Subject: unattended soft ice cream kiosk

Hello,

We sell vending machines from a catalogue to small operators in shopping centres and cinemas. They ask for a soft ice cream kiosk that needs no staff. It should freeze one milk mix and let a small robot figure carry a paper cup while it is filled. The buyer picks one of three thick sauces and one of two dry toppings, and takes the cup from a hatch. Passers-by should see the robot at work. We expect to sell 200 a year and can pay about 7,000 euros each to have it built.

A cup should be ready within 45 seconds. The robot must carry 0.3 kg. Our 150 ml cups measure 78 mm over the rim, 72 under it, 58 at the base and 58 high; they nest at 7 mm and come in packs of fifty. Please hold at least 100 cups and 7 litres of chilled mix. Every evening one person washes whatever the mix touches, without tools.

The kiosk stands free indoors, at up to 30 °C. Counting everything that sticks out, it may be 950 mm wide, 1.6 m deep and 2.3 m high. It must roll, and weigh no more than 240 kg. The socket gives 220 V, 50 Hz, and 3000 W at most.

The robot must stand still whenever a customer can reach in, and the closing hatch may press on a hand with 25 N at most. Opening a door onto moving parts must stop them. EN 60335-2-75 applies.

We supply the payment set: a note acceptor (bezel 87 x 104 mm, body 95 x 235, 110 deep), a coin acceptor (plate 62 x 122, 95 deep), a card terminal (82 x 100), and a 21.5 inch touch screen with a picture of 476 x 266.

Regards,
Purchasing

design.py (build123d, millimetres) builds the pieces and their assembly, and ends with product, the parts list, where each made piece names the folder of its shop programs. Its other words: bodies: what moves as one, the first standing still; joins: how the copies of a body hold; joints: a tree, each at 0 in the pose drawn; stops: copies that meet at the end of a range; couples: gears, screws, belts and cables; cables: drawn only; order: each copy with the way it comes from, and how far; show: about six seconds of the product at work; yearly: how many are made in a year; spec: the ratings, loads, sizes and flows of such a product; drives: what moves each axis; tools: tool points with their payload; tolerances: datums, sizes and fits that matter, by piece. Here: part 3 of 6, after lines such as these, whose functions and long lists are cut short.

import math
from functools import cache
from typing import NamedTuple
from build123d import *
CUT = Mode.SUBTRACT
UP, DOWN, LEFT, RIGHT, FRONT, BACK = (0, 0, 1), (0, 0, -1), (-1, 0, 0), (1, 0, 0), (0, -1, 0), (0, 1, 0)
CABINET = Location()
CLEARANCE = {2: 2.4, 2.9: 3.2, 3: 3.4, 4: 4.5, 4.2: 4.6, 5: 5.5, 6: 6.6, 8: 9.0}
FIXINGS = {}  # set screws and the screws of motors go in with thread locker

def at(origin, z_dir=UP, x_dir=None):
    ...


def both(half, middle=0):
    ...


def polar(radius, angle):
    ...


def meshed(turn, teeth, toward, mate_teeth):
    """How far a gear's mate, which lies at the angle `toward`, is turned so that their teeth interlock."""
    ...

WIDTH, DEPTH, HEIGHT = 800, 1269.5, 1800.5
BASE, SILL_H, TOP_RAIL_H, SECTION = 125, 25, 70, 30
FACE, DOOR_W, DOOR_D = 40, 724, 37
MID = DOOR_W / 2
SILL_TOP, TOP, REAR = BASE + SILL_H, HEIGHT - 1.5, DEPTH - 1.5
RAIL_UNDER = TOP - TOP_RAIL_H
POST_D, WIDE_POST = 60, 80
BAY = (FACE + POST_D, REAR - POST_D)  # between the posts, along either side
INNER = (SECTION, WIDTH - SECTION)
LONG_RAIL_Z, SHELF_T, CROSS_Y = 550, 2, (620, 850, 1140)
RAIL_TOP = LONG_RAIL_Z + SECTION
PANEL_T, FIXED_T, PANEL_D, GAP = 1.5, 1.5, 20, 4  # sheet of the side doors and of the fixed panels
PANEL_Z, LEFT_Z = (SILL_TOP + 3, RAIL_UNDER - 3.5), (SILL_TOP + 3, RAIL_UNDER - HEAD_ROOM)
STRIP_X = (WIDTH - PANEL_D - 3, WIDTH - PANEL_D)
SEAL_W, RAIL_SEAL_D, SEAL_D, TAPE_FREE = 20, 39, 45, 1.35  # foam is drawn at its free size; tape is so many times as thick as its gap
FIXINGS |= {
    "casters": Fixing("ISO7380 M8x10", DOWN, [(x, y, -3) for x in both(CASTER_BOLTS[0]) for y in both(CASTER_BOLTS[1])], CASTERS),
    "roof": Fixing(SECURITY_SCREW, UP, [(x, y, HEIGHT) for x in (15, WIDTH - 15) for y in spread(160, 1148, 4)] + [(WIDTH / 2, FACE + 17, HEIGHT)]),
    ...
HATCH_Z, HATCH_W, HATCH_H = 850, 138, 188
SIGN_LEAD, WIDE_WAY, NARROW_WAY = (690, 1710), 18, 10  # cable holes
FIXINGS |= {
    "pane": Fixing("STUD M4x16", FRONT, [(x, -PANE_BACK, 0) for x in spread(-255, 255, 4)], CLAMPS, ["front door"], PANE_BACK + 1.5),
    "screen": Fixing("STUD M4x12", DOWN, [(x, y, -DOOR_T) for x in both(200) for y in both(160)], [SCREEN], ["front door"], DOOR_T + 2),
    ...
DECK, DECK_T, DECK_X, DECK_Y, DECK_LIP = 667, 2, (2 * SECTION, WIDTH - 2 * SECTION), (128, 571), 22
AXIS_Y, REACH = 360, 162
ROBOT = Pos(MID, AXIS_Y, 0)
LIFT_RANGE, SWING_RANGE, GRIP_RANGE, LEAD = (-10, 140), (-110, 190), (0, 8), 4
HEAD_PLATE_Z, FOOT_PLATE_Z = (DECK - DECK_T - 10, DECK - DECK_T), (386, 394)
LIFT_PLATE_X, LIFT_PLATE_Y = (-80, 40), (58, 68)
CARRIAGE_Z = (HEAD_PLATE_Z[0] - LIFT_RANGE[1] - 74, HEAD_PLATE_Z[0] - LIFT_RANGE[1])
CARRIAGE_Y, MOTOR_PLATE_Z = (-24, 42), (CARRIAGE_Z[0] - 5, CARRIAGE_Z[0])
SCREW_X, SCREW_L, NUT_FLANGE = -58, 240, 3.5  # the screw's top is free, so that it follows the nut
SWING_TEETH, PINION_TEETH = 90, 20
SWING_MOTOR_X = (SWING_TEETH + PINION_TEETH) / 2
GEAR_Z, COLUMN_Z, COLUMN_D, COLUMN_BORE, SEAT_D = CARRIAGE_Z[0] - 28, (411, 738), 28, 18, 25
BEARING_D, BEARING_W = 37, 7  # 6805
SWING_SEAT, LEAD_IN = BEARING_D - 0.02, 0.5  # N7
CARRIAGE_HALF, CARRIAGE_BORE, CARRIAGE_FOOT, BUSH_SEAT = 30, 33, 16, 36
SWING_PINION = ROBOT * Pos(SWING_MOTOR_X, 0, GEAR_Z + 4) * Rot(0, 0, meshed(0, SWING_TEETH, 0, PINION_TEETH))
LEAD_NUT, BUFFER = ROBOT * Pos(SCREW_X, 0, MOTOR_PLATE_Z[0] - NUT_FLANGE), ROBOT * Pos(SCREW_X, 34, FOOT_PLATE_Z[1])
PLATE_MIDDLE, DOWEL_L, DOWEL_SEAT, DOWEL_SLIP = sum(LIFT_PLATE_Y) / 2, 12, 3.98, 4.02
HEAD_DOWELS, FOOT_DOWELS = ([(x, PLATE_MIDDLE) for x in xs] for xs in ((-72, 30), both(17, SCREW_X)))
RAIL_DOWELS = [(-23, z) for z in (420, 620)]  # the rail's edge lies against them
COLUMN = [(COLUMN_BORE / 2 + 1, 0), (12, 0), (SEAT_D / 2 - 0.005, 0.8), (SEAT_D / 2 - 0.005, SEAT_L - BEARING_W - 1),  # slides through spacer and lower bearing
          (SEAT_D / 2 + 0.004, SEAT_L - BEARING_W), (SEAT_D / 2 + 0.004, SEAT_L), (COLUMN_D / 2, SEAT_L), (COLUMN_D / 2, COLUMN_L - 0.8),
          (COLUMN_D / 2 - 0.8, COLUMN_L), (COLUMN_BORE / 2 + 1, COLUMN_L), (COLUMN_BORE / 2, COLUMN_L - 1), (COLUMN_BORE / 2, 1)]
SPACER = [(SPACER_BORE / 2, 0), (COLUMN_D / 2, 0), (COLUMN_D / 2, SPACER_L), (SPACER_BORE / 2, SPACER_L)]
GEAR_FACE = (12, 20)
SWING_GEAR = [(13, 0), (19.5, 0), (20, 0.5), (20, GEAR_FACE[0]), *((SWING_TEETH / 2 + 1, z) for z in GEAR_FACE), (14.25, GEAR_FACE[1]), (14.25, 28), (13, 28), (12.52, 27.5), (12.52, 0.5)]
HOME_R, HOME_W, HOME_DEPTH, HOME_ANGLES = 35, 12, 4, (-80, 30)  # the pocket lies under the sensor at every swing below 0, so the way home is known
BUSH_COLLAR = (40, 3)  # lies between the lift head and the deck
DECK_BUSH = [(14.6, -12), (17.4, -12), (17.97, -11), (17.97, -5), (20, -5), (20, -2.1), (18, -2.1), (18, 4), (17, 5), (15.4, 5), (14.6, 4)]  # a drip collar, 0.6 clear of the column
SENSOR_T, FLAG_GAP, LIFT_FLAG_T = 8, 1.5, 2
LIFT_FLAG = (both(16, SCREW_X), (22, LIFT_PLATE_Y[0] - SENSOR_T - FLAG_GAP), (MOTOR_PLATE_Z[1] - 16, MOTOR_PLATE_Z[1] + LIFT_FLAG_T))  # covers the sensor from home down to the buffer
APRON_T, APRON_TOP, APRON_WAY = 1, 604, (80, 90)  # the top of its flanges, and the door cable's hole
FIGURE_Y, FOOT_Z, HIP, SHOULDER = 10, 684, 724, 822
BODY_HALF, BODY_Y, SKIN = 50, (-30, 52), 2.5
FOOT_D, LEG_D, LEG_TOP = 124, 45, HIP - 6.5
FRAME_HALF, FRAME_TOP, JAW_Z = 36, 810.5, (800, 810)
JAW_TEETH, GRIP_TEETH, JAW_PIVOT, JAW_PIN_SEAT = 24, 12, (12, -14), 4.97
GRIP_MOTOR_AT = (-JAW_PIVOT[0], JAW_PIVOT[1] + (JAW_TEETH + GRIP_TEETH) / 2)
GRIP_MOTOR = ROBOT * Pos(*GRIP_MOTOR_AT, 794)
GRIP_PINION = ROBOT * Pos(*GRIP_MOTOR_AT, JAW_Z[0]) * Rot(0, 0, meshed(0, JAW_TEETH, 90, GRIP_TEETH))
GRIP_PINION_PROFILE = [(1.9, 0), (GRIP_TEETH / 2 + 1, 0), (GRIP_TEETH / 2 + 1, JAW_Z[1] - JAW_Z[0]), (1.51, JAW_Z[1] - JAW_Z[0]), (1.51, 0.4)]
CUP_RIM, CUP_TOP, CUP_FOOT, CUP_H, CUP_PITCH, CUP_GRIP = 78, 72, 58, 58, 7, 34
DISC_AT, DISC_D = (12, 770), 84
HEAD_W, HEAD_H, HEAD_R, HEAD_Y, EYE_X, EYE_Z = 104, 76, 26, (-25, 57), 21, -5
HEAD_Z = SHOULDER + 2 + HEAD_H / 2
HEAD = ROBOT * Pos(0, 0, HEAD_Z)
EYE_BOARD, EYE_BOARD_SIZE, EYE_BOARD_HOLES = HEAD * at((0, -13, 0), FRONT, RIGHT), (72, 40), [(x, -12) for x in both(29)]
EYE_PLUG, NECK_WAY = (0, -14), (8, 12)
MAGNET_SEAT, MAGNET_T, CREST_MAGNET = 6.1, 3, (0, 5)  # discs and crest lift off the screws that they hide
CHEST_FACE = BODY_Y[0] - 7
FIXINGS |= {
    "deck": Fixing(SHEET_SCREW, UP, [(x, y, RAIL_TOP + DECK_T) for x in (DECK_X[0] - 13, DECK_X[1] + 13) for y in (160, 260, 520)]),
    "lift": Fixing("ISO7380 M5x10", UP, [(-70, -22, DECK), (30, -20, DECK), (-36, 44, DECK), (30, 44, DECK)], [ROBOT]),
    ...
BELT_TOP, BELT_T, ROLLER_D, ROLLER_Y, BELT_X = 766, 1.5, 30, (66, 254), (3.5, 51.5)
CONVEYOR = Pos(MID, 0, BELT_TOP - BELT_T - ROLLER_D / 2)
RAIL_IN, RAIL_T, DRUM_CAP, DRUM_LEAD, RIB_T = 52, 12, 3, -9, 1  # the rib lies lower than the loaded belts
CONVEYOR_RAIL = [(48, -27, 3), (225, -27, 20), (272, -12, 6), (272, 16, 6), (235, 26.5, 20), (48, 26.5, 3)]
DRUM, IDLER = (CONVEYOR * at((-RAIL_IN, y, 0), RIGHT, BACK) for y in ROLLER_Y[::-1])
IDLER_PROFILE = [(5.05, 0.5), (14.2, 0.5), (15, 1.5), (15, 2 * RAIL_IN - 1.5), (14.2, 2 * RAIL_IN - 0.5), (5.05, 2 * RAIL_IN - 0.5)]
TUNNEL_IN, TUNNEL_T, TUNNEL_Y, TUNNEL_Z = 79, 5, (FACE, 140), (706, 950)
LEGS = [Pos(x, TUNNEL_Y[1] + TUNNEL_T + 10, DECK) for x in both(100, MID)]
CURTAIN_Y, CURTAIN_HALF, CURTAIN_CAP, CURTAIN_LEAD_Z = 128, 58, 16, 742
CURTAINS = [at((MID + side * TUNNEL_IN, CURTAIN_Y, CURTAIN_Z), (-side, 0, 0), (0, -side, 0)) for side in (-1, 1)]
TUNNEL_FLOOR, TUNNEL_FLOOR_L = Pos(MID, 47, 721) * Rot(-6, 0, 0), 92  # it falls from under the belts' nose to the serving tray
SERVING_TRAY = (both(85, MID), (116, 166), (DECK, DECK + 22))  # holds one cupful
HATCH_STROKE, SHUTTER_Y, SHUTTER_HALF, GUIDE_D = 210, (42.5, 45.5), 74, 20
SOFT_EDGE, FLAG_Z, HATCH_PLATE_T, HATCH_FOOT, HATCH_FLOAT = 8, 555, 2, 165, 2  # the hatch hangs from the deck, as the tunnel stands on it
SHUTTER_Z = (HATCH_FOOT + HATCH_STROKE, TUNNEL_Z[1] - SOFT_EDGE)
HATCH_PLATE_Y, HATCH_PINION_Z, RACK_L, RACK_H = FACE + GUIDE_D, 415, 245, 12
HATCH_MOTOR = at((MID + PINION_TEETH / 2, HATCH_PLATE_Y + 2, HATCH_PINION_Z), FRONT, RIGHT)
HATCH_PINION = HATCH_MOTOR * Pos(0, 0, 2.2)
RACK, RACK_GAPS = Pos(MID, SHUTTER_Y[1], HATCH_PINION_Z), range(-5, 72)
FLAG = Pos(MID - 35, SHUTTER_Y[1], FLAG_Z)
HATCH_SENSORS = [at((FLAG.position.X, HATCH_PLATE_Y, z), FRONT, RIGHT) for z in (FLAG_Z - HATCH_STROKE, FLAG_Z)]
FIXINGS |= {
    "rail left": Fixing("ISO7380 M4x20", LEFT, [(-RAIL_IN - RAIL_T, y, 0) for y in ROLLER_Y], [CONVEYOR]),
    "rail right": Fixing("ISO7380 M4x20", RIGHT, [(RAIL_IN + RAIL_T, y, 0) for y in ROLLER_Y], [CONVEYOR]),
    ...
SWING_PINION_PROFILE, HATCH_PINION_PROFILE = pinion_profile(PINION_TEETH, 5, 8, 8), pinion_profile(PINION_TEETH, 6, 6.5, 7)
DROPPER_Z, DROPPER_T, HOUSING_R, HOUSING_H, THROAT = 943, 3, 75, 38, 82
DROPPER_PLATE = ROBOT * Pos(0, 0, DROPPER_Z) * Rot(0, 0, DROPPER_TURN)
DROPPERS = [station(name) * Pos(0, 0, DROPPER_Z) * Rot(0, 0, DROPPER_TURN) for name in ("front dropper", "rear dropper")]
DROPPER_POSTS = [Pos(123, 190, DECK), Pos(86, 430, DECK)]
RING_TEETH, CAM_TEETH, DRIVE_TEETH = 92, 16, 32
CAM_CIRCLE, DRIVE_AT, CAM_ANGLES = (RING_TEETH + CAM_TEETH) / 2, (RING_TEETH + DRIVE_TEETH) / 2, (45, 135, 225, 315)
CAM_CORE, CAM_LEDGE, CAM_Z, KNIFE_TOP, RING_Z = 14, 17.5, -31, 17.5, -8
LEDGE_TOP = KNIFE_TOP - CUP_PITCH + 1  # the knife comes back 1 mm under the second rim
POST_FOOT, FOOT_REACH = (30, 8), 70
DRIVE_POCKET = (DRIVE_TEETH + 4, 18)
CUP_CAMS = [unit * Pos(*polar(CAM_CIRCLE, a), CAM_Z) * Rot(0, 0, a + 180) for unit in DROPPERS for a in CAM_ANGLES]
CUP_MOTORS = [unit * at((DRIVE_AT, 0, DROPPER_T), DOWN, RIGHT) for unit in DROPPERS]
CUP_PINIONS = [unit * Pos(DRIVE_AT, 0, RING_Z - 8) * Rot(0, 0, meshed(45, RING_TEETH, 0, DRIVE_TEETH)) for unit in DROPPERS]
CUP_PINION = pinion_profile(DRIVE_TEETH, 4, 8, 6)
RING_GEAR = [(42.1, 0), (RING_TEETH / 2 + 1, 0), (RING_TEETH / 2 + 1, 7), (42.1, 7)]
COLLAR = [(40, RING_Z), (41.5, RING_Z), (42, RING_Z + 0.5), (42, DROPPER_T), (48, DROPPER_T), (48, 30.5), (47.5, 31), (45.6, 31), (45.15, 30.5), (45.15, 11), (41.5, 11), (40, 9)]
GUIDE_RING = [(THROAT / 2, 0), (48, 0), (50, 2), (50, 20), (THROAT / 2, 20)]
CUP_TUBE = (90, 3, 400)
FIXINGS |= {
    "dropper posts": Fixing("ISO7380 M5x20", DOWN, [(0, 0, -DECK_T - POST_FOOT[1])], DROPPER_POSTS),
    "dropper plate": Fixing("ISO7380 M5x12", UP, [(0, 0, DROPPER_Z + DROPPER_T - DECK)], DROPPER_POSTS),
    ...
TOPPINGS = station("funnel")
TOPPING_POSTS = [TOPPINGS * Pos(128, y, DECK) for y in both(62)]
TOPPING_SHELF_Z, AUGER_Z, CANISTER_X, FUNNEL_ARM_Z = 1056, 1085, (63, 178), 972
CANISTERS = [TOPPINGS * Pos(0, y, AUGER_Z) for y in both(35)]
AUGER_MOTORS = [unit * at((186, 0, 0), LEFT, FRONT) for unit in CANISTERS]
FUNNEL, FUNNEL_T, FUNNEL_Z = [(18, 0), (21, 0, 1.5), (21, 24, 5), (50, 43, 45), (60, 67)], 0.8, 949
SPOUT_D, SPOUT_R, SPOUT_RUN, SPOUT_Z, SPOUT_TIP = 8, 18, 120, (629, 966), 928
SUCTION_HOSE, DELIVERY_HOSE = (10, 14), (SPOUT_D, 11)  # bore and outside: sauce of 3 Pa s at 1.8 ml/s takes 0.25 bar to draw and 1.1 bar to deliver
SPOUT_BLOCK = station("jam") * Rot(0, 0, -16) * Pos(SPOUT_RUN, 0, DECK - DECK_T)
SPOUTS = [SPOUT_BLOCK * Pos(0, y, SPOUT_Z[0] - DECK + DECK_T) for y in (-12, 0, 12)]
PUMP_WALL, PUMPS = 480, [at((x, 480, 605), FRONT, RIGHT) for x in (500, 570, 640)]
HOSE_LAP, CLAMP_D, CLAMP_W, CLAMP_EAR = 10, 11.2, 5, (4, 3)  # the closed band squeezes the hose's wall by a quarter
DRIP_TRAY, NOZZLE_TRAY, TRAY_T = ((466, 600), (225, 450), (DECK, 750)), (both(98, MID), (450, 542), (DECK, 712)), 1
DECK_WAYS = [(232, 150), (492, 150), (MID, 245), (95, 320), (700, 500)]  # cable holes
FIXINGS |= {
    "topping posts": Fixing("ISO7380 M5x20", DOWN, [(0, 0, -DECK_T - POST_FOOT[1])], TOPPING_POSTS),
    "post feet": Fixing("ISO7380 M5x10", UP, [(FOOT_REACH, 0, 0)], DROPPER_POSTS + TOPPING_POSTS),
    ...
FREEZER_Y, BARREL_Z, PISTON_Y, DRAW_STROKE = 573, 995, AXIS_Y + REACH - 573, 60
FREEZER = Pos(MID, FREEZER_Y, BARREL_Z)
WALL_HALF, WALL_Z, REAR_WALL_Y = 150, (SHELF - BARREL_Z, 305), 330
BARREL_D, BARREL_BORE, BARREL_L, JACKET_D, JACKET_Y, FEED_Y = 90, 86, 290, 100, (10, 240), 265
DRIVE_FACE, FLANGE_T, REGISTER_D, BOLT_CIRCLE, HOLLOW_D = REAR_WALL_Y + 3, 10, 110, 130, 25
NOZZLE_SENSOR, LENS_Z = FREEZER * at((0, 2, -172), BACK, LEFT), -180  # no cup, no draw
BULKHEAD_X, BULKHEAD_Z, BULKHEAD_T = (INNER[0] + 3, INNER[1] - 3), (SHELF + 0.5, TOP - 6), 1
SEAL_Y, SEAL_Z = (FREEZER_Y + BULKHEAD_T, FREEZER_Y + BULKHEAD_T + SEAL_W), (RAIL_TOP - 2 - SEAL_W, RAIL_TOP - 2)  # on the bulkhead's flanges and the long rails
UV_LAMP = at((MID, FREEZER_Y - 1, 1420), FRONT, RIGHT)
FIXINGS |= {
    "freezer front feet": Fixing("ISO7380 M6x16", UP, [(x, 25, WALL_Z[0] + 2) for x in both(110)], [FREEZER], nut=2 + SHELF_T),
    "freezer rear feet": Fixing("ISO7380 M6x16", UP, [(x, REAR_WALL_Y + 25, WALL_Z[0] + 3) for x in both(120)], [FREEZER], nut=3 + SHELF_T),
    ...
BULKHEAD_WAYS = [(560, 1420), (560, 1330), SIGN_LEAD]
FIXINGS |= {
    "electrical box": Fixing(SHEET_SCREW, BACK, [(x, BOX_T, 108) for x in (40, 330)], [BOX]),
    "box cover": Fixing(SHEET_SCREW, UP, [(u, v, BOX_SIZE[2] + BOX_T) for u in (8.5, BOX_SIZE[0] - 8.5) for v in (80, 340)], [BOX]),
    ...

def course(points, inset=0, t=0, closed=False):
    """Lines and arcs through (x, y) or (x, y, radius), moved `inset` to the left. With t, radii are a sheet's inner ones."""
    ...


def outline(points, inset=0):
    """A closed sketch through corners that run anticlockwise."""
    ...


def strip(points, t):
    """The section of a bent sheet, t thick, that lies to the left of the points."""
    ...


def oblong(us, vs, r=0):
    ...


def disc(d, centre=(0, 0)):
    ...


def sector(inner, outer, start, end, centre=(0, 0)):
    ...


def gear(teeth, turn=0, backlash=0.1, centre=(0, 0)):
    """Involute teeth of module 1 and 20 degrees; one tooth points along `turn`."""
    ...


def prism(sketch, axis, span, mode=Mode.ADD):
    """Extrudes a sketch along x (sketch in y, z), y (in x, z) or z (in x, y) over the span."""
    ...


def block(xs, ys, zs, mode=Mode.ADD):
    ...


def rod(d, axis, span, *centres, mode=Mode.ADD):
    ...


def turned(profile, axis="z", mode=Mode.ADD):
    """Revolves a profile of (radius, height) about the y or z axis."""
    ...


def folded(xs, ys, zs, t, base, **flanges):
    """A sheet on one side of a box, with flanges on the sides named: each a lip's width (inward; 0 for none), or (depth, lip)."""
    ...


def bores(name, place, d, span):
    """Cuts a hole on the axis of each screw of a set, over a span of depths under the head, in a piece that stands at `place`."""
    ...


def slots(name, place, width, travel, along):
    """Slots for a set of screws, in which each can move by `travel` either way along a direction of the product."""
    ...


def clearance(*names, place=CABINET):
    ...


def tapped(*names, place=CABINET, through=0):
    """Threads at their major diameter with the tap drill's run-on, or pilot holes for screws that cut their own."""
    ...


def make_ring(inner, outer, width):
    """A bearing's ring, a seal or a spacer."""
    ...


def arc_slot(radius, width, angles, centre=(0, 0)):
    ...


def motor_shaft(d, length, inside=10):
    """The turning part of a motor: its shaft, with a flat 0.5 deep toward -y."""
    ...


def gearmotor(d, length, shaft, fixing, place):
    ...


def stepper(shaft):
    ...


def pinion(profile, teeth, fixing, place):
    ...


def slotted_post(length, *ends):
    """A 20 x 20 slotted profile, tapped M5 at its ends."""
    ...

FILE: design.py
# ---------------------------------------------------------------- deck


def make_deck():
    with BuildPart() as part:
        folded(DECK_X, DECK_Y, (RAIL_TOP, DECK), DECK_T, "top", left=-DECK_LIP, right=-DECK_LIP, front=(DECK - LONG_RAIL_Z, 0), back=(38, 0))
        rod(36.6, "z", (DECK - DECK_T, DECK), (MID, AXIS_Y), mode=CUT)
        rod(SPOUT_D + 0.5, "z", (DECK - DECK_T, DECK), *(tuple(place.position)[:2] for place in SPOUTS), mode=CUT)
        rod(WIDE_WAY, "z", (DECK - DECK_T, DECK), *DECK_WAYS, mode=CUT)
        clearance("deck", "lift", "stand", "legs", "dropper posts", "topping posts", "post feet", "spout block", "pump bracket")
        tapped("bulkhead foot")
        slots("hatch plate", CABINET, CLEARANCE[4.2], HATCH_FLOAT, RIGHT)
    return part.part


def make_apron():
    """The floor of the food space between deck and door, welded to the deck's front flange; shutter, rack and guides pass through its front edge."""
    ys, zs = (FACE, DECK_Y[0]), (RAIL_TOP, APRON_TOP)
    with BuildPart() as part:
        folded((INNER[0] + 2, INNER[1] - 2), ys, zs, APRON_T, "bottom", front=0, back=0)
        block((WIDTH - WIDE_POST - 2, WIDTH), (FACE, BAY[0] + 2), zs, CUT)
        block(both(TUNNEL_IN + 1, MID), (FACE, SHUTTER_Y[1] + 1.5), zs, CUT)
        for side in (-1, 1):
            block((MID + side * (HATCH_W / 2 - 1), MID + side * (TUNNEL_IN + 1)), (FACE, HATCH_PLATE_Y + 1), zs, CUT)
        block((MID - RACK_H - 0.5, MID + 2.5), (FACE, SHUTTER_Y[1] + 11.5), zs, CUT)
        rod(WIDE_WAY, "z", zs, APRON_WAY, mode=CUT)
    return part.part


# ---------------------------------------------------------------- lift


def bore_seat(d, depth, mouth, lead_in=LEAD_IN):
    """A bored seat with its lead-in; `mouth` faces out of the piece."""
    profile = outline([(0, -depth), (d / 2, -depth), (d / 2, -lead_in), (d / 2 + lead_in, 0), (0, 0)])
    revolve(mouth * (Plane.XZ * profile), Axis.Z.located(mouth), mode=CUT)


def make_lift_plate():
    with BuildPart() as part:
        block(LIFT_PLATE_X, LIFT_PLATE_Y, (FOOT_PLATE_Z[1], HEAD_PLATE_Z[0]))
        tapped("lift rail", place=ROBOT, through=20)
        tapped("lift head", "lift foot", place=ROBOT)
        clearance("lift sensor", place=ROBOT)
        for spots, z in ((HEAD_DOWELS, HEAD_PLATE_Z[0]), (FOOT_DOWELS, FOOT_PLATE_Z[1])):
            rod(DOWEL_SEAT, "z", both(DOWEL_L / 2 + 0.5, z), *spots, mode=CUT)
        rod(DOWEL_SEAT, "y", LIFT_PLATE_Y, *RAIL_DOWELS, mode=CUT)
    return part.part


def make_lift_head():
    with BuildPart() as part:
        prism(oblong(LIFT_PLATE_X, (-30, 74), 6), "z", HEAD_PLATE_Z)
        rod(BUSH_SEAT, "z", HEAD_PLATE_Z, mode=CUT)
        rod(BUSH_COLLAR[0] + 0.4, "z", (HEAD_PLATE_Z[1] - BUSH_COLLAR[1], HEAD_PLATE_Z[1]), mode=CUT)
        rod(DOWEL_SLIP, "z", HEAD_PLATE_Z, *HEAD_DOWELS, mode=CUT)
        bores("lift head", ROBOT, 10, (-6, 0))
        clearance("lift head", place=ROBOT)
        tapped("lift", place=ROBOT, through=14)
    return part.part


def make_lift_foot():
    with BuildPart() as part:
        prism(oblong(both(24, SCREW_X), (-24, 74), 5) - disc(22.3, (SCREW_X, 0)), "z", FOOT_PLATE_Z)
        clearance("lift foot", "lift motor", "buffer", place=ROBOT)
        rod(DOWEL_SLIP, "z", FOOT_PLATE_Z, *FOOT_DOWELS, mode=CUT)
    return part.part


def rail_section(play):
    return outline([(-21 - play, 48.5 - play), (21 + play, 48.5 - play), (21 + play, 50), (19.5 + play, 51.5), (21 + play, 53), (21 + play, 58),
                    (-21 - play, 58), (-21 - play, 53), (-19.5 - play, 51.5), (-21 - play, 50)])


def make_lift_rail():
    with BuildPart() as part:
        prism(rail_section(0), "z", (HEAD_PLATE_Z[0] - 250, HEAD_PLATE_Z[0]))
        clearance("lift rail", place=ROBOT)
        bores("lift rail", ROBOT, 8, (-5, 0))
    return part.part


def make_lift_block():
    with BuildPart() as part:
        prism(oblong(both(30), (CARRIAGE_Y[1], 54.6)) - rail_section(0.04), "z", CARRIAGE_Z)
        tapped("carriage", place=ROBOT, through=CARRIAGE_FOOT + 5.5)
    return part.part


def make_carriage():
    with BuildPart() as part:
        prism(oblong(both(CARRIAGE_HALF), CARRIAGE_Y) - disc(CARRIAGE_BORE), "z", CARRIAGE_Z)
        for z, way in zip(CARRIAGE_Z, (DOWN, UP)):
            bore_seat(SWING_SEAT, BEARING_W, at((0, 0, z), way))
        bores("carriage", ROBOT, 7.5, (-60, 0))
        clearance("carriage", place=ROBOT)
        tapped("motor plate", place=ROBOT)
    return part.part


def make_motor_plate():
    with BuildPart() as part:
        plate = outline([(-76, -16, 6), (-20, -48, 6), (20, -48, 6), (78, -24, 6), (78, 24, 6), (32, 41, 6), (-76, 41, 4)])
        prism(plate - disc(CARRIAGE_BORE) - disc(22.3, (SWING_MOTOR_X, 0)) - disc(10.5, (SCREW_X, 0)) - disc(8, (0, -HOME_R)), "z", MOTOR_PLATE_Z)
        clearance("motor plate", "swing motor", "lead nut", place=ROBOT)
        tapped("lift flag", place=ROBOT, through=8)
    return part.part


def make_lift_flag():
    """The home switch's steel target; its slots set the gap."""
    with BuildPart() as part:
        folded(*LIFT_FLAG, LIFT_FLAG_T, "top", back=0)
        slots("lift flag", ROBOT, CLEARANCE[3], FLAG_GAP, BACK)
    return part.part


def make_lift_motor():
    return stepper(8)


def make_lead_screw():
    """The lift motor's own shaft."""
    with BuildPart() as part:
        rod(8, "z", (-10, SCREW_L))
    return part.part


def make_lead_nut():
    with BuildPart() as part:
        turned([(4.05, 0), (11, 0), (11, NUT_FLANGE), (5, NUT_FLANGE), (5, 15), (4.05, 15)])
        tapped("lead nut", place=LEAD_NUT, through=10)
    return part.part


def make_buffer():
    with BuildPart() as part:
        rod(15, "z", (0, MOTOR_PLATE_Z[0] + LIFT_RANGE[0] - FOOT_PLATE_Z[1]))
        tapped("buffer", place=BUFFER)
    return part.part


# ---------------------------------------------------------------- swing


def make_column():
    with BuildPart() as part:
        turned(COLUMN)
        tapped("column", place=ROBOT * Pos(0, 0, COLUMN_Z[0]), through=24)
    return part.part


def make_bearing_spacer():
    with BuildPart() as part:
        turned(SPACER)
    return part.part


def home_pocket():
    return arc_slot(HOME_R, HOME_W, HOME_ANGLES)


def make_swing_gear():
    with BuildPart() as part:
        turned(SWING_GEAR)
        prism(disc(SWING_TEETH + 4) - gear(SWING_TEETH), "z", GEAR_FACE, CUT)
        prism(home_pocket(), "z", (GEAR_FACE[1] - HOME_DEPTH, GEAR_FACE[1]), CUT)
        tapped("swing gear front", "swing gear side", place=ROBOT * Pos(0, 0, GEAR_Z), through=10)
    return part.part


def make_swing_sensor():
    with BuildPart() as part:
        turned([(0, 0), (4, 0), (4, 30), (2.5, 30), (2.5, 35), (0, 35)])
    return part.part


def make_swing_pinion():
    return pinion(SWING_PINION_PROFILE, PINION_TEETH, "swing pinion", SWING_PINION)


def make_deck_bush():
    with BuildPart() as part:
        turned(DECK_BUSH)
    return part.part


# ---------------------------------------------------------------- figure and gripper


def drafted(d, zs, *centres, lean=1, mode=Mode.ADD):
    """Upright cones of diameter d at their foot, with a degree of draft."""
    with Locations(*((*centre, sum(zs) / 2) for centre in centres or [(0, 0)])):
        Cone(d / 2, d / 2 - lean * (zs[1] - zs[0]) * math.tan(math.radians(1)), zs[1] - zs[0], mode=mode)


def creases(shape, above):
    """The edges above a height at which two faces meet at an angle."""
    normals = {edge: [face.normal_at(edge @ 0.5) for face in shape.faces() if edge in face.edges()] for edge in shape.edges() if edge.bounding_box().min.Z > above}
    return [edge for edge, pair in normals.items() if len(pair) == 2 and pair[0].get_angle(pair[1]) > 15]


def foot_body(inset=0):
    with BuildPart() as part:
        drafted(FOOT_D - 2 * inset, (FOOT_Z, FOOT_Z + 10 - inset), (0, FIGURE_Y))
        fillet(part.edges().filter_by(GeomType.CIRCLE).sort_by(Axis.Z)[-1], 6 - inset)
        drafted(LEG_D - 2 * inset, (FOOT_Z, LEG_TOP - inset), *((x, FIGURE_Y) for x in both(24)))
        if inset:
            drafted(COLUMN_D + 2 * inset + 1, (FOOT_Z, HIP), lean=-1, mode=CUT)
        else:
            drafted(COLUMN_D + 8, (FOOT_Z, HIP))
            drafted(9, (LEG_TOP, HIP), *(point[:2] for point in FIXINGS["foot"].points))
        fillet(creases(part.part, FOOT_Z + 1), 1)
    return part.part


def make_robot_foot():
    with BuildPart() as part:
        add(foot_body() - foot_body(SKIN))
        drafted(COLUMN_D + 1.7, (FOOT_Z, HIP), mode=CUT)
        bores("foot", ROBOT, CLEARANCE[2.9], (0, 10))
    return part.part


def make_gripper_frame():
    with BuildPart() as part:
        block(both(FRAME_HALF), (-20, 30), (HIP, COLUMN_Z[1] + 3))
        block(both(FRAME_HALF), (20, 30), (HIP, FRAME_TOP))
        for side in (-1, 1):
            block((side * (FRAME_HALF - 7), side * FRAME_HALF), (-10, 30), (HIP, FRAME_TOP))
        block(both(FRAME_HALF), (-23, 20), (GRIP_MOTOR.position.Z, JAW_Z[0] - 0.2))
        rod(11, "z", (JAW_Z[0] - 12, JAW_Z[0] - 0.2), (JAW_PIVOT[0], JAW_PIVOT[1]), (-JAW_PIVOT[0], JAW_PIVOT[1]))
        prism(oblong(both(FRAME_HALF - 8), (COLUMN_Z[1] + 7, 786), 8), "y", (20, 30), CUT)
        for side in (-1, 1):
            block((side * 19, side * FRAME_HALF), (-20, 2), (HIP + 3, COLUMN_Z[1] + 3), CUT)
            block((side * 8, side * (FRAME_HALF - 7)), (18, 30), (HIP + 3, COLUMN_Z[1] + 3), CUT)
        rod(COLUMN_D + 0.3, "z", (HIP, COLUMN_Z[1]), mode=CUT)
        rod(16, "z", (HIP, COLUMN_Z[1] + 3), mode=CUT)
        rod(NARROW_WAY, "z", (790, JAW_Z[0]), NECK_WAY, mode=CUT)
        rod(4, "z", (790, JAW_Z[0]), GRIP_MOTOR_AT, mode=CUT)
        rod(JAW_PIN_SEAT, "z", (JAW_Z[0] - 12, JAW_Z[0]), (JAW_PIVOT[0], JAW_PIVOT[1]), (-JAW_PIVOT[0], JAW_PIVOT[1]), mode=CUT)
        bores("grip motor", ROBOT, 4.4, (-4, 0))
        bores("grip pinion", ROBOT, 3.3, (-25, 0))  # for the key
        clearance("grip motor", "column", place=ROBOT)
        tapped("foot", "left shell", "right shell", "head", place=ROBOT)
    return part.part


def jaw(side, turn):
    """A finger that lies round half of the cup, with a toothed hub on its pivot at the origin."""
    cup = (-side * JAW_PIVOT[0], -REACH - JAW_PIVOT[1])
    arm = [(-side * 6, 0), (-side * 6, -26, 20), (-side * 10.5, -50, 20), (-side * 10.5, cup[1] + 30), (side * 27, cup[1] + 20), (side * 10, cup[1] + 66, 40), (side * 7, 0)]
    ring = sector(CUP_GRIP, CUP_GRIP + 10, *((-42, 80) if side > 0 else (100, 222)), cup)
    tip = disc(10, tuple(a + b for a, b in zip(cup, polar(CUP_GRIP + 5, 270 + side * 48))))
    with BuildPart() as part:
        prism(gear(JAW_TEETH, turn, 0.15), "z", JAW_Z)
        prism((outline(arm[::side]) - disc(2 * CUP_GRIP, cup)) + ring + tip, "z", JAW_Z)
        rod(5.2, "z", JAW_Z, mode=CUT)
    return part.part


def make_left_jaw():
    return jaw(-1, 0)


def make_right_jaw():
    return jaw(1, meshed(0, JAW_TEETH, 0, JAW_TEETH))


def make_grip_pinion():
    """Its set screw lies on the side that never meshes."""
    with BuildPart() as part:
        turned(GRIP_PINION_PROFILE)
        prism(disc(GRIP_TEETH + 4) - gear(GRIP_TEETH, 0, 0.15), "z", (0, JAW_Z[1] - JAW_Z[0]), CUT)
        bores("grip pinion", GRIP_PINION, 3, (-2, 6))
    return part.part


def make_grip_motor():
    return gearmotor(16, 38, 3, "grip motor", GRIP_MOTOR)


def make_grip_motor_shaft():
    return motor_shaft(3, 14)


def make_gripper_cover():
    with BuildPart() as part:
        prism(oblong(both(FRAME_HALF), (-22, 30), 6) - disc(NARROW_WAY, NECK_WAY), "z", (FRAME_TOP, FRAME_TOP + 2))
        rod(5.2, "z", (FRAME_TOP, FRAME_TOP + 2), *((x, JAW_PIVOT[1]) for x in both(JAW_PIVOT[0])), mode=CUT)
        clearance("head", place=ROBOT)
    return part.part


@cache
def torso(inset=0):
    with BuildPart() as part:
        side_view = [(BODY_Y[0], HIP - 6, 20), (BODY_Y[1], HIP - 6, 34), (BODY_Y[1], SHOULDER, 34), (BODY_Y[0], SHOULDER, 20)]
        prism(outline(side_view, inset), "x", both(BODY_HALF - inset))
        ends = part.faces().sort_by(Axis.X)
        fillet(ends[0].edges() + ends[-1].edges(), 12 - inset)
    return part.part


def body_shell(side, fixing):
    with BuildPart() as part:
        add(torso() - torso(SKIN))
        block((0, -side * 60), both(80), (700, 830), CUT)
        rod(10, "x", (side * FRAME_HALF, side * (BODY_HALF - 1)), *((point[1], point[2]) for point in FIXINGS[fixing].points))
        rod(10, "x", (side * (BODY_HALF - 5), side * (BODY_HALF - 1)), DISC_AT)
        rod(MAGNET_SEAT, "x", (side * (BODY_HALF - MAGNET_T), side * BODY_HALF), DISC_AT, mode=CUT)
        rod(4, "x", (side * (BODY_HALF - 1), side * (BODY_HALF + 2.5)), *(tuple(Vector(DISC_AT) + Vector(polar(30.2, a)))[:2] for a in (90, 210, 330)))  # centre the disc
        prism(outline([(-25.5, FRAME_TOP + 2.3), (-16, FRAME_TOP + 2.3), (-16, 819.5), (-21, 818)]), "x", both(4, side * 25))
        tapped("chest", place=ROBOT)
        block(both(FRAME_HALF + 0.4), (-20.4, 30.4), (HIP - 8, HIP + 0.4), CUT)
        block(both(22.4), (2.6, 32.4), (FRAME_TOP, SHOULDER + 1), CUT)
        block(both(29), (BODY_Y[0] - 1, -20), (JAW_Z[0] - 1, JAW_Z[1] + 1), CUT)
        bores(fixing, ROBOT, 6.4, (-12, 0))
        clearance(fixing, place=ROBOT)
    return part.part


def make_left_shell():
    return body_shell(-1, "left shell")


def make_right_shell():
    return body_shell(1, "right shell")


def disc_body():
    with BuildPart() as part:
        prism(outline([(*polar(DISC_D / 2 - 4 * (k % 4 > 1), 4.5 * k - 2.25), 0.8) for k in range(80)]), "z", (0, 3))
        turned([(0, 3), (35, 3), (34.8, 8, 3), (0, 11)])
    return part.part


def make_side_disc():
    with BuildPart() as part:
        add(disc_body())
        turned([(4.8, 0), (32.5, 0), (32.3, 8 - SKIN, 1), (5, 10.5 - SKIN)], mode=CUT)
        turned([(0, 0), (MAGNET_SEAT / 2, 0), (MAGNET_SEAT / 2, MAGNET_T), (2.5, MAGNET_T), (2.4, 10.5 - SKIN), (0, 10.5 - SKIN)], mode=CUT)
    return part.part


def make_chest_bezel():
    with BuildPart() as part:
        prism(oblong(both(42), (788, 819), 5) - oblong(both(29.5), (780, JAW_Z[1] + 1.5), 2), "y", (CHEST_FACE, BODY_Y[0] + 9))
        fillet(part.faces().sort_by(Axis.Y)[0].edges(), 1.5)
        add(torso(), mode=CUT)
        clearance("chest", place=ROBOT)
    return part.part


def face_plate(inset):
    return oblong(both(HEAD_W / 2 - inset), both(HEAD_H / 2 - inset), HEAD_R - inset)


@cache
def skull(inset=0):
    with BuildPart() as part:
        prism(face_plate(inset), "y", (HEAD_Y[0] + 2 * inset, HEAD_Y[1] - inset))
        fillet(part.faces().sort_by(Axis.Y)[-1].edges(), 22 - inset)
        if not inset:
            fillet(part.faces().sort_by(Axis.Y)[0].edges(), 3.5)
    return part.part


def make_robot_head():
    with BuildPart() as part:
        add(skull() - skull(SKIN))
        prism(face_plate(4.7), "y", (HEAD_Y[0], HEAD_Y[0] + 3), CUT)
        prism(face_plate(7.5), "y", (HEAD_Y[0], HEAD_Y[0] + 6), CUT)
        neck = (FRAME_TOP + 2 - HEAD_Z, SKIN - HEAD_H / 2)
        block(both(22), (3, 32), neck)
        rod(NARROW_WAY + 2, "z", neck, NECK_WAY, mode=CUT)
        rod(7, "y", (EYE_BOARD.position.Y - AXIS_Y, HEAD_Y[1] - 2), *EYE_BOARD_HOLES)
        clearance("head", place=HEAD)
        bores("head", HEAD, 9, (-HEAD_H, -30))
        rod(10, "z", (HEAD_H / 2 - 5, HEAD_H / 2 - 1), CREST_MAGNET)
        rod(MAGNET_SEAT, "z", (HEAD_H / 2 - MAGNET_T, HEAD_H / 2), CREST_MAGNET, mode=CUT)
        tapped("eye board", place=HEAD)
    return part.part


def make_crest():
    with BuildPart() as part:
        prism(outline([(-14, 0), (34, 0), (30, 8, 4), (-9, 8, 4)]), "x", both(25))
        ends = part.faces().sort_by(Axis.X)
        fillet((ends[0].edges() + ends[-1].edges()).filter_by(lambda e: e.center().Z > 0.1), 3)
        rod(8.6, "z", (-2.4, 0), *(point[:2] for point in FIXINGS["head"].points))  # pegs in the head's driver holes
        rod(MAGNET_SEAT, "z", (0, MAGNET_T), CREST_MAGNET, mode=CUT)
    return part.part


def make_visor():
    with BuildPart() as part:
        prism(face_plate(5) - [sector(6.5, 11, 5, 175, (x, EYE_Z)) for x in both(EYE_X)], "y", (HEAD_Y[0] + 1, HEAD_Y[0] + 3))
    return part.part


def make_eye():
    with BuildPart() as part:
        prism(sector(6.6, 10.9, 5.7, 174.3), "y", (1, 3))
    return part.part


def make_eye_board():
    with BuildPart() as part:
        prism(oblong(both(EYE_BOARD_SIZE[0] / 2), both(EYE_BOARD_SIZE[1] / 2)), "z", (0, 1.6))
        rod(3.2, "z", (0, 1.6), *EYE_BOARD_HOLES, mode=CUT)
    return part.part


# ---------------------------------------------------------------- conveyor


def tension_slot():
    return oblong(both(5, ROLLER_Y[0]), both(CLEARANCE[4] / 2), CLEARANCE[4] / 2)


def make_conveyor_rail():
    with BuildPart() as part:
        prism(outline(CONVEYOR_RAIL) - tension_slot() - [disc(4.5, (ROLLER_Y[1], z)) for z in (0, DRUM_LEAD)], "x", (0, RAIL_T))
        clearance("bed right", place=CONVEYOR * Pos(RAIL_IN, 0, 0))
    return part.part


def make_conveyor_bed():
    with BuildPart() as part:
        folded(both(RAIL_IN), (ROLLER_Y[0] + 18, ROLLER_Y[1] - 18), (-11, ROLLER_D / 2 - 0.2), 1.5, "top", left=0, right=0)
        tapped("bed left", "bed right", place=CONVEYOR)
    return part.part


def make_belt_rib():
    with BuildPart() as part:
        block(both(BELT_X[0] - 0.5), (ROLLER_Y[0] + 18, ROLLER_Y[1] - 18), (0, RIB_T))
    return part.part


def make_conveyor_stand():
    with BuildPart() as part:
        folded(both(RAIL_IN + RAIL_T + 2, MID), (168, 222), (DECK, CONVEYOR.position.Z + 6), 2, "bottom", left=0, right=0)
        clearance("stand", "bed left", "bed right")
    return part.part


def make_idler_axle():
    with BuildPart() as part:
        rod(10, "z", (0, 2 * RAIL_IN))
        tapped("rail left", "rail right", place=IDLER)
    return part.part


def make_drum_axle():
    with BuildPart() as part:
        add(make_idler_axle())
        for span in ((0, DRUM_CAP - 0.1), (2 * RAIL_IN - DRUM_CAP + 0.1, 2 * RAIL_IN)):
            prism(disc(26) - disc(8), "z", span)
    return part.part


def make_idler():
    with BuildPart() as part:
        turned(IDLER_PROFILE)
    return part.part


def make_drum():
    return make_ring(10.06, ROLLER_D, 2 * (RAIL_IN - DRUM_CAP))


def make_belt():
    with BuildPart() as part:
        loop = lambda r: oblong((ROLLER_Y[0] - r, ROLLER_Y[1] + r), both(r), r)
        prism(loop(ROLLER_D / 2 + BELT_T) - loop(ROLLER_D / 2), "x", (0, BELT_X[1] - BELT_X[0]))
        block((0, BELT_X[1] - BELT_X[0]), both(2, 118), (ROLLER_D / 2 + BELT_T - 0.3, ROLLER_D), CUT)  # the splice
    return part.part


# ---------------------------------------------------------------- tunnel and hatch


def make_tunnel_leg():
    with BuildPart() as part:
        slotted_post(82, (0, 12))
        clearance("shield", place=LEGS[0])
    return part.part


def make_tunnel_shield():
    with BuildPart() as part:
        (left, right), (in_left, in_right), low, top = both(112, MID), both(RAIL_IN + RAIL_T + 3, MID), DECK + 24, TUNNEL_Z[1] + TUNNEL_T
        shape = [(left, low, 3), (in_left, low, 3), (in_left, top - 20, 8), (in_right, top - 20, 8), (in_right, low, 3), (right, low, 3), (right, top, 14), (left, top, 14)]
        prism(outline(shape), "y", (TUNNEL_Y[1], TUNNEL_Y[1] + TUNNEL_T))
        clearance("shield")
    return part.part


def make_tunnel_side():
    with BuildPart() as part:
        prism(outline([(TUNNEL_Y[0], TUNNEL_Z[0], 6), (TUNNEL_Y[1], TUNNEL_Z[0]), (TUNNEL_Y[1], TUNNEL_Z[1]), (TUNNEL_Y[0], TUNNEL_Z[1])]), "x", (0, TUNNEL_T))
        slots("tunnel right", Pos(MID + TUNNEL_IN, 0, 0), 3.6, HATCH_FLOAT, UP)
        bores("curtains", Pos(MID + TUNNEL_IN, 0, 0), 3.6, (0, 6))
        rod(7, "x", (0, TUNNEL_T), (CURTAIN_Y, CURTAIN_LEAD_Z), mode=CUT)
    return part.part


def make_tunnel_floor():
    with BuildPart() as part:
        clear = HATCH_PLATE_Y + 1.5 - TUNNEL_FLOOR.position.Y  # of the guides
        prism(oblong(both(HATCH_W / 2 - 1), (0, clear)) + oblong(both(TUNNEL_IN), (clear, TUNNEL_FLOOR_L)), "z", (-TUNNEL_T, 0))
    return part.part


def make_tunnel_roof():
    with BuildPart() as part:
        block(both(TUNNEL_IN + TUNNEL_T), TUNNEL_Y, (0, TUNNEL_T))
    return part.part


def make_light_curtain():
    with BuildPart() as part:
        prism(oblong(both(10), (0, 14), 1.5), "y", both(CURTAIN_HALF))
        block(both(5), both(CURTAIN_HALF), (13, 14), CUT)
    return part.part


def make_curtain_cap():
    with BuildPart() as part:
        prism(oblong(both(10), (0, 14), 1.5), "y", (CURTAIN_HALF, CURTAIN_HALF + CURTAIN_CAP))
        tapped("curtains", place=CURTAINS[0])
    return part.part


def make_hatch_plate():
    """It hangs from the deck's front flange, and its foot is the shutter's lower stop."""
    section = [(DECK_Y[0], LONG_RAIL_Z), (DECK_Y[0], RAIL_TOP), (HATCH_PLATE_Y, RAIL_TOP), (HATCH_PLATE_Y, HATCH_FOOT), (FACE, HATCH_FOOT)]
    with BuildPart() as part:
        prism(strip(section, HATCH_PLATE_T), "x", both(SHUTTER_HALF + 12, MID))
        rod(NARROW_WAY, "y", (HATCH_PLATE_Y, HATCH_PLATE_Y + 2), (HATCH_MOTOR.position.X, HATCH_PINION_Z), *((s.position.X, s.position.Z - 22) for s in HATCH_SENSORS), mode=CUT)
        clearance("guides", "hatch motor", "hatch sensors")
        tapped("hatch plate")
    return part.part


def shutter_guide(side, fixing):
    with BuildPart() as part:
        edge, groove = SHUTTER_HALF + 0.3, (SHUTTER_Y[0] - 0.3, SHUTTER_Y[1] + 0.3)
        section = oblong(sorted((side * HATCH_W / 2, side * TUNNEL_IN)), (FACE, HATCH_PLATE_Y)) - oblong(both(edge), groove)
        prism(section, "z", (HATCH_FOOT + 3, TUNNEL_Z[1] - HATCH_FLOAT))
        tapped("guides", place=Pos(MID, 0, 0))
        tapped(fixing, place=Pos(MID, 0, 0), through=16)
    return part.part


def make_left_guide():
    return shutter_guide(-1, "tunnel left")


def make_right_guide():
    return shutter_guide(1, "tunnel right")


def make_shutter():
    with BuildPart() as part:
        prism(oblong(both(SHUTTER_HALF), SHUTTER_Z, 4), "y", SHUTTER_Y)
        clearance("rack", "flag", place=Pos(MID, 0, 0))
    return part.part


def make_shutter_edge():
    with BuildPart() as part:
        top = SHUTTER_Z[1]
        section = oblong((SHUTTER_Y[0] - 1.5, SHUTTER_Y[1] + 1.5), (top - 7, top + SOFT_EDGE), 1) - oblong(SHUTTER_Y, (top - 8, top))
        prism(section - oblong(SHUTTER_Y, (top + 1.5, top + SOFT_EDGE - 1.5), 1.5), "x", both(HATCH_W / 2 - 1))
    return part.part

def make_hatch_flag():
    """Passes the end switches at 1.5 mm."""
    with BuildPart() as part:
        block(both(15), (0, 5), both(10))
        tapped("flag", place=FLAG, through=10)
    return part.part


def make_rack():
    with BuildPart() as part:
        block((1 - RACK_H, 1), (0, 10), (-6 * math.pi + math.pi / 2, RACK_L - 6 * math.pi))
        width = lambda x: math.pi / 4 + 0.05 + x * math.tan(math.radians(20))
        gaps = [outline([(-1.25, z - width(-1.25)), (1.2, z - width(1.2)), (1.2, z + width(1.2)), (-1.25, z + width(-1.25))]) for z in (k * math.pi for k in RACK_GAPS)]
        prism(Sketch(gaps), "y", (0, 10), CUT)
        tapped("rack", place=RACK, through=14)
    return part.part


def make_hatch_pinion():
    return pinion(HATCH_PINION_PROFILE, PINION_TEETH, "hatch pinion", HATCH_PINION)


def make_hatch_motor():
    with BuildPart() as part:
        prism(oblong(both(16), (-15, 31), 2), "z", (-25, 0))
        rod(24.4, "y", (31, 75), (0, -12.5))
        rod(6.06, "z", (-10.1, 0), mode=CUT)
        tapped("hatch motor", place=HATCH_MOTOR)
    return part.part


def make_gearmotor():
    return gearmotor(36, 62, 6, "auger motors", AUGER_MOTORS[0])


def make_gearmotor_shaft():
    return motor_shaft(6, 16)


# ---------------------------------------------------------------- cup droppers


def make_dropper_post():
    with BuildPart() as part:
        slotted_post(DROPPER_Z - DECK, (0, 12), (DROPPER_Z - DECK - 12, DROPPER_Z - DECK))
    return part.part


def make_post_foot():
    """A bar under the deck that spreads a push on the post."""
    half = POST_FOOT[0] / 2
    with BuildPart() as part:
        block((-half, FOOT_REACH + half), both(half), (-DECK_T - POST_FOOT[1], -DECK_T))
        clearance("dropper posts", place=DROPPER_POSTS[0])
        tapped("post feet", place=DROPPER_POSTS[0], through=14)
    return part.part


def make_dropper_plate():
    with BuildPart() as part:
        local = lambda place: tuple((DROPPER_PLATE.inverse() * place).position)[:2]
        shape = outline([(70, -146, 70), (284, -146, 14), (284, 146, 14), (70, 146, 70)]) - disc(176)
        prism(shape - [disc(84.3, local(unit)) for unit in DROPPERS], "z", (0, DROPPER_T))
        rod(8.3, "z", (0, DROPPER_T), *map(local, CUP_CAMS), mode=CUT)
        rod(7.5, "z", (0, DROPPER_T), *map(local, CUP_MOTORS), mode=CUT)
        rod(WIDE_WAY, "z", (0, DROPPER_T), local(Pos(*DECK_WAYS[3])), mode=CUT)
        clearance("dropper plate", "housing", "cup motor", place=DROPPER_PLATE)
    return part.part


def make_dropper_housing():
    with BuildPart() as part:
        prism((disc(2 * HOUSING_R) & oblong(both(80), both(68))) - disc(THROAT), "z", (-HOUSING_H, 0))
        rod(RING_TEETH + 4, "z", (RING_Z, 0), mode=CUT)
        rod(2 * CAM_LEDGE + 1.5, "z", (CAM_Z, 0), *(polar(CAM_CIRCLE, a) for a in CAM_ANGLES), mode=CUT)
        rod(8.3, "z", (-HOUSING_H, 0), *(polar(CAM_CIRCLE, a) for a in CAM_ANGLES), mode=CUT)
        rod(DRIVE_POCKET[0], "z", (-DRIVE_POCKET[1], 0), (DRIVE_AT, 0), mode=CUT)
        tapped("housing", "guide ring", place=DROPPERS[0])
    return part.part


def make_cup_cam():
    """Its +x faces the cups. The knife holds the stack; after half a turn clockwise the ledge takes it, and on the way back the ramp strips one cup."""
    with BuildPart() as part:
        prism(sector(CAM_CORE - 1, CAM_LEDGE, -25, 135), "z", (4, KNIFE_TOP))
        prism(outline([(-20, 0), (20, 0), (20, 2.6), (-20, 20)]), "y", both(20), CUT)
        prism(sector(CAM_CORE - 1, CAM_LEDGE, 165, 215), "z", (LEDGE_TOP - 2, LEDGE_TOP))
        rod(2 * CAM_CORE, "z", (0, RING_Z - CAM_Z - 0.3))
        prism(disc(2 * CAM_CORE - 4) - disc(12), "z", (0, RING_Z - CAM_Z - 2.5), CUT)
        prism(gear(CAM_TEETH, 180 / CAM_TEETH, 0.2), "z", (RING_Z - CAM_Z - 0.3, -CAM_Z - 0.5))
        rod(8, "z", (-6, DROPPER_T - CAM_Z))
    return part.part


def make_ring_gear():
    with BuildPart() as part:
        turned(RING_GEAR)
        prism(disc(RING_TEETH + 4) - gear(RING_TEETH), "z", (0, 7), CUT)
    return part.part


def make_cup_pinion():
    return pinion(CUP_PINION, DRIVE_TEETH, "cup pinion", CUP_PINIONS[0])


def make_cup_motor():
    return gearmotor(25, 54, 4, "cup motor", CUP_MOTORS[0])


def make_cup_motor_shaft():
    return motor_shaft(4, 18)


def make_cup_collar():
    with BuildPart() as part:
        turned(COLLAR)
    return part.part


def make_guide_ring():
    with BuildPart() as part:
        turned(GUIDE_RING)
        clearance("guide ring", place=DROPPERS[0] * Pos(0, 0, -HOUSING_H - 20))
    return part.part


def make_cup_tube():
    return make_ring(CUP_TUBE[0] - 2 * CUP_TUBE[1], CUP_TUBE[0], CUP_TUBE[2])


def make_cup_sensor():
    with BuildPart() as part:
        prism(oblong((42, 56), both(6), 2) - disc(CUP_TUBE[0]), "z", (0, 22))
    return part.part


def cup_stack(count):
    with BuildPart() as part:
        rims = [(r, CUP_PITCH * k + z) for k in range(count) for r, z in ((CUP_TOP / 2, 0), (CUP_RIM / 2, 0), (CUP_RIM / 2, 3), (CUP_TOP / 2, 3))]
        top = rims[-1][1]
        turned([(0, 3 - CUP_H), (CUP_FOOT / 2, 3 - CUP_H), *rims, (CUP_FOOT / 2, top - CUP_H + 4), (0, top - CUP_H + 4)])
    return part.part


def make_front_cups():
    return cup_stack(22)


def make_rear_cups():
    return cup_stack(27)


# ---------------------------------------------------------------- toppings and jam


def make_topping_post():
    with BuildPart() as part:
        slotted_post(TOPPING_SHELF_Z - DECK, (0, 12), (TOPPING_SHELF_Z - DECK - 12, TOPPING_SHELF_Z - DECK))
        clearance("funnel arm", place=TOPPING_POSTS[0])
    return part.part


def make_topping_shelf():
    with BuildPart() as part:
        folded((CANISTER_X[0] + 6, 186), both(75), (TOPPING_SHELF_Z, AUGER_Z + 24), 2, "bottom", right=0)
        rod(9, "x", (180, 190), *((y, AUGER_Z) for y in both(35)), mode=CUT)
        clearance("topping shelf", "auger motors", "canisters", place=TOPPINGS)
    return part.part


def canister_section(inset, top):
    return outline([(-17, -17, 14), (17, -17, 14), (33, 50, 30), (33, top), (-33, top), (-33, 50, 30)], inset)


def make_canister():
    with BuildPart() as part:
        prism(canister_section(0, 215), "x", CANISTER_X)
        block((CANISTER_X[0] + 10, CANISTER_X[1] - 8), both(12), (TOPPING_SHELF_Z + 2 - AUGER_Z, -15))
        rod(30, "x", (20, CANISTER_X[0]))
        spout = Plane(origin=(24, 0, 17), z_dir=(-0.17, 0, -1))
        extrude(spout * disc(32), 60)
        prism(canister_section(2, 220), "x", (CANISTER_X[0] + 2, CANISTER_X[1] - 2), CUT)
        rod(26, "x", (20, CANISTER_X[0] + 2), mode=CUT)
        extrude(spout.offset(2) * disc(28), 60, mode=CUT)
        rod(14.3, "x", (CANISTER_X[1] - 2, CANISTER_X[1]), mode=CUT)
        tapped("canisters", place=CANISTERS[0])
    return part.part


def make_canister_lid():
    with BuildPart() as part:
        block((CANISTER_X[0] - 2, CANISTER_X[1] + 2), both(34.8), (209, 217))
        block(CANISTER_X, both(33), (209, 215), CUT)
    return part.part


def make_auger():
    with BuildPart() as part:
        rod(7, "z", (5, 145))
        rod(14, "z", (5, 22))
        rod(20, "z", (10.2, 13))
        flight = Helix(24, 120, 7, center=(0, 0, 22), mode=Mode.PRIVATE)
        sweep(Plane.XZ * oblong((3, 11.5), (21, 23)), flight, is_frenet=True)
        prism(disc(6.04) & oblong(both(4), (-2.52, 4)), "z", (5, 17), CUT)
    return part.part


def make_funnel():
    with BuildPart() as part:
        revolve(Plane.XZ * strip(FUNNEL, FUNNEL_T), Axis.Z)
    return part.part


def make_funnel_arm():
    with BuildPart() as part:
        folded((90, 118), both(72), (FUNNEL_ARM_Z - 24, FUNNEL_ARM_Z - 2), 2, "top", right=0)
        prism(outline([(-30, -28, 22), (40, -28, 30), (90, -72), (90, 72), (40, 28, 30), (-30, 28, 22)]) - disc(2 * FUNNEL[1][0] + 0.2), "z", (FUNNEL_ARM_Z - 4, FUNNEL_ARM_Z - 2))
        clearance("funnel arm", place=TOPPINGS)
    return part.part


def make_jam_spout():
    with BuildPart() as part:
        high = SPOUT_Z[1] - SPOUT_Z[0]
        path = Plane.XZ * Wire(course([(0, 0), (0, high, SPOUT_R), (-SPOUT_RUN, high, SPOUT_R), (-SPOUT_RUN, SPOUT_TIP - SPOUT_Z[0])]))
        sweep(disc(SPOUT_D) - disc(SPOUT_D - 2), path)
    return part.part


def make_spout_block():
    with BuildPart() as part:
        block(both(10), both(32), (-16, 0))
        rod(SPOUT_D + 0.1, "z", (-16, 0), *((0, y) for y in (-12, 0, 12)), mode=CUT)
        tapped("spout block", place=SPOUT_BLOCK, through=20)
        bores("spouts", SPOUT_BLOCK, 4, (-2, 8))
    return part.part


def tray_section(across, zs):
    return [(across[0], zs[1]), (across[0], zs[0], TRAY_T), (across[1], zs[0], TRAY_T), (across[1], zs[1])]


def make_drip_tray():
    """A trough, with a plate welded to each end."""
    xs, ys, zs = DRIP_TRAY
    with BuildPart() as part:
        prism(strip(tray_section(xs, zs), TRAY_T), "y", (ys[0] + TRAY_T, ys[1] - TRAY_T))
    return part.part


def make_drip_tray_end():
    with BuildPart() as part:
        prism(outline(tray_section(DRIP_TRAY[0], DRIP_TRAY[2])), "y", (0, TRAY_T))
    return part.part


def cross_tray(xs, ys, zs):
    with BuildPart() as part:
        prism(strip(tray_section(ys, zs), TRAY_T), "x", (xs[0] + TRAY_T, xs[1] - TRAY_T))
    return part.part


def cross_tray_end(ys, zs):
    with BuildPart() as part:
        prism(outline(tray_section(ys, zs)), "x", (0, TRAY_T))
    return part.part


def make_nozzle_tray():
    return cross_tray(*NOZZLE_TRAY)


def make_nozzle_tray_end():
    return cross_tray_end(*NOZZLE_TRAY[1:])


def make_serving_tray():
    return cross_tray(*SERVING_TRAY)


def make_serving_tray_end():
    return cross_tray_end(*SERVING_TRAY[1:])


def make_pump_bracket():
    with BuildPart() as part:
        folded((465, 675), (PUMP_WALL, PUMP_WALL + 32), (565, DECK - DECK_T), 2, "front", top=0)
        rod(30, "y", (PUMP_WALL, PUMP_WALL + 2), *((place.position.X, place.position.Z) for place in PUMPS), mode=CUT)
        clearance("pumps")
        tapped("pump bracket")
    return part.part


def make_jam_pump():
    with BuildPart() as part:
        prism(oblong(both(10), both(34), 8), "z", (0, 3))
        rod(44, "z", (0, 26))
        rod(28, "z", (-48, 0))
        for x, (bore, _) in zip(both(15), (SUCTION_HOSE, DELIVERY_HOSE)):
            rod(bore, "y", (-30, 0), (x, 15))
        rod(34, "z", (6, 26), mode=CUT)
        rod(4.06, "z", (-10.1, 6), mode=CUT)
        clearance("pumps", place=PUMPS[0])
    return part.part


def make_pump_rotor():
    with BuildPart() as part:
        rod(4, "z", (-10, 8))
        rod(18, "z", (7, 24))
        for k in range(3):
            rod(10, "z", (7, 24), polar(10.5, 90 + 120 * k))
    return part.part


def make_hose_clamp():
    """It holds a delivery hose on its spout or pump; it is drawn closed, with the hose's end in it."""
    band = both(CLAMP_W / 2, HOSE_LAP / 2)
    with BuildPart() as part:
        rod(DELIVERY_HOSE[1], "z", (0, HOSE_LAP))
        rod(CLAMP_D, "z", band)
        block((0, CLAMP_D / 2 + CLAMP_EAR[1]), both(CLAMP_EAR[0] / 2), band)
        rod(DELIVERY_HOSE[0], "z", (0, HOSE_LAP), mode=CUT)
    return part.part


def make_jam_bottle():
    mouth = SUCTION_HOSE[1] / 2 + 0.5
    with BuildPart() as part:
        turned([(mouth, 232), (mouth, 230), (20, 230), (20, 205), (51, 180), (51, 1.5), (0, 1.5), (0, 0), (52.5, 0, 1), (52.5, 181), (22, 206), (22, 232)])
    return part.part


# ---------------------------------------------------------------- freezer


def make_bulkhead():
    """It parts the food space from the machine bay, from the long rails up to the roof."""
    t, ys, foot = BULKHEAD_T, (FREEZER_Y - BULKHEAD_T, SEAL_Y[1]), (DECK_X[0] + 40, DECK_X[1] - 40)
    with BuildPart() as part:
        folded(BULKHEAD_X, ys, BULKHEAD_Z, t, "front", top=0, left=0, right=0)
        block((DECK_X[0] - 1, DECK_X[1] + 1), ys, (BULKHEAD_Z[0], DECK), CUT)
        block((foot[0] - t, foot[1] + t), ys, (DECK, DECK + 2 * t), CUT)
        prism(strip([(FREEZER_Y - 30, DECK), (FREEZER_Y, DECK), (FREEZER_Y, DECK + 2 * t)], t), "x", foot)
        prism(oblong(both(102, MID), (BARREL_Z - 95, BARREL_Z + 290), 10), "y", (FREEZER_Y - 1, FREEZER_Y), CUT)
        rod(WIDE_WAY, "y", (FREEZER_Y - 1, FREEZER_Y), *BULKHEAD_WAYS, mode=CUT)
        prism(oblong(both(7, MID), (BARREL_Z + LENS_Z - 7, BARREL_Z + LENS_Z + 15), 7), "y", (FREEZER_Y - 1, FREEZER_Y), CUT)
        clearance("bulkhead", "bulkhead foot", "uv lamp")
    return part.part


def make_bulkhead_seal():
    """Between the bulkhead's head, the top rails, the top strip and the roof."""
    side, head = TAPE_FREE * (BULKHEAD_X[0] - INNER[0]), TAPE_FREE * (TOP - BULKHEAD_Z[1])
    with BuildPart() as part:
        prism(oblong(INNER, (LEFT_Z[1] - 2 * PANEL_T, TOP)) - oblong((INNER[0] + side, INNER[1] - side), (0, TOP - head)), "y", SEAL_Y)
        block((INNER[1] - side, STRIP_X[0]), SEAL_Y, (RAIL_UNDER - SECTION, RAIL_UNDER))
    return part.part


def make_uv_lamp():
    with BuildPart() as part:
        block(both(150), both(16), (0, 14))
        block(both(150), (14, 16), (0, 52))
        for x in both(144):
            block(both(6, x), both(12), (14, 44))
        rod(16, "x", both(140), (0, 31))
        tapped("uv lamp", place=UV_LAMP)
    return part.part


def make_freezer_front_wall():
    with BuildPart() as part:
        folded(both(WALL_HALF), (0, 38), WALL_Z, 2, "front", left=0, right=0, top=0, bottom=0)
        rod(BARREL_D + 0.3, "y", (0, 2), mode=CUT)
        prism(disc(7, (0, LENS_Z)) + oblong(both(100), (-370, -230), 20), "y", (0, 2), CUT)
        clearance("freezer front feet", "barrel flange", "head studs", "nozzle sensor", place=FREEZER)
        tapped("top plate front", "actuator bracket", "bulkhead", place=FREEZER)
    return part.part


def make_freezer_rear_wall():
    with BuildPart() as part:
        folded(both(WALL_HALF), (REAR_WALL_Y, REAR_WALL_Y + 40), WALL_Z, 3, "front", left=0, right=0, top=0, bottom=0)
        pouring_hole, window = disc(20, (0, 250)), oblong((-125, -5), (-370, -215), 20)
        prism(Sketch([disc(REGISTER_D + 0.3), pouring_hole, window]), "y", (REAR_WALL_Y, DRIVE_FACE), CUT)
        clearance("freezer rear feet", "valves", "top plate rear", place=FREEZER)
        tapped("reducer", place=FREEZER, through=3)
    return part.part
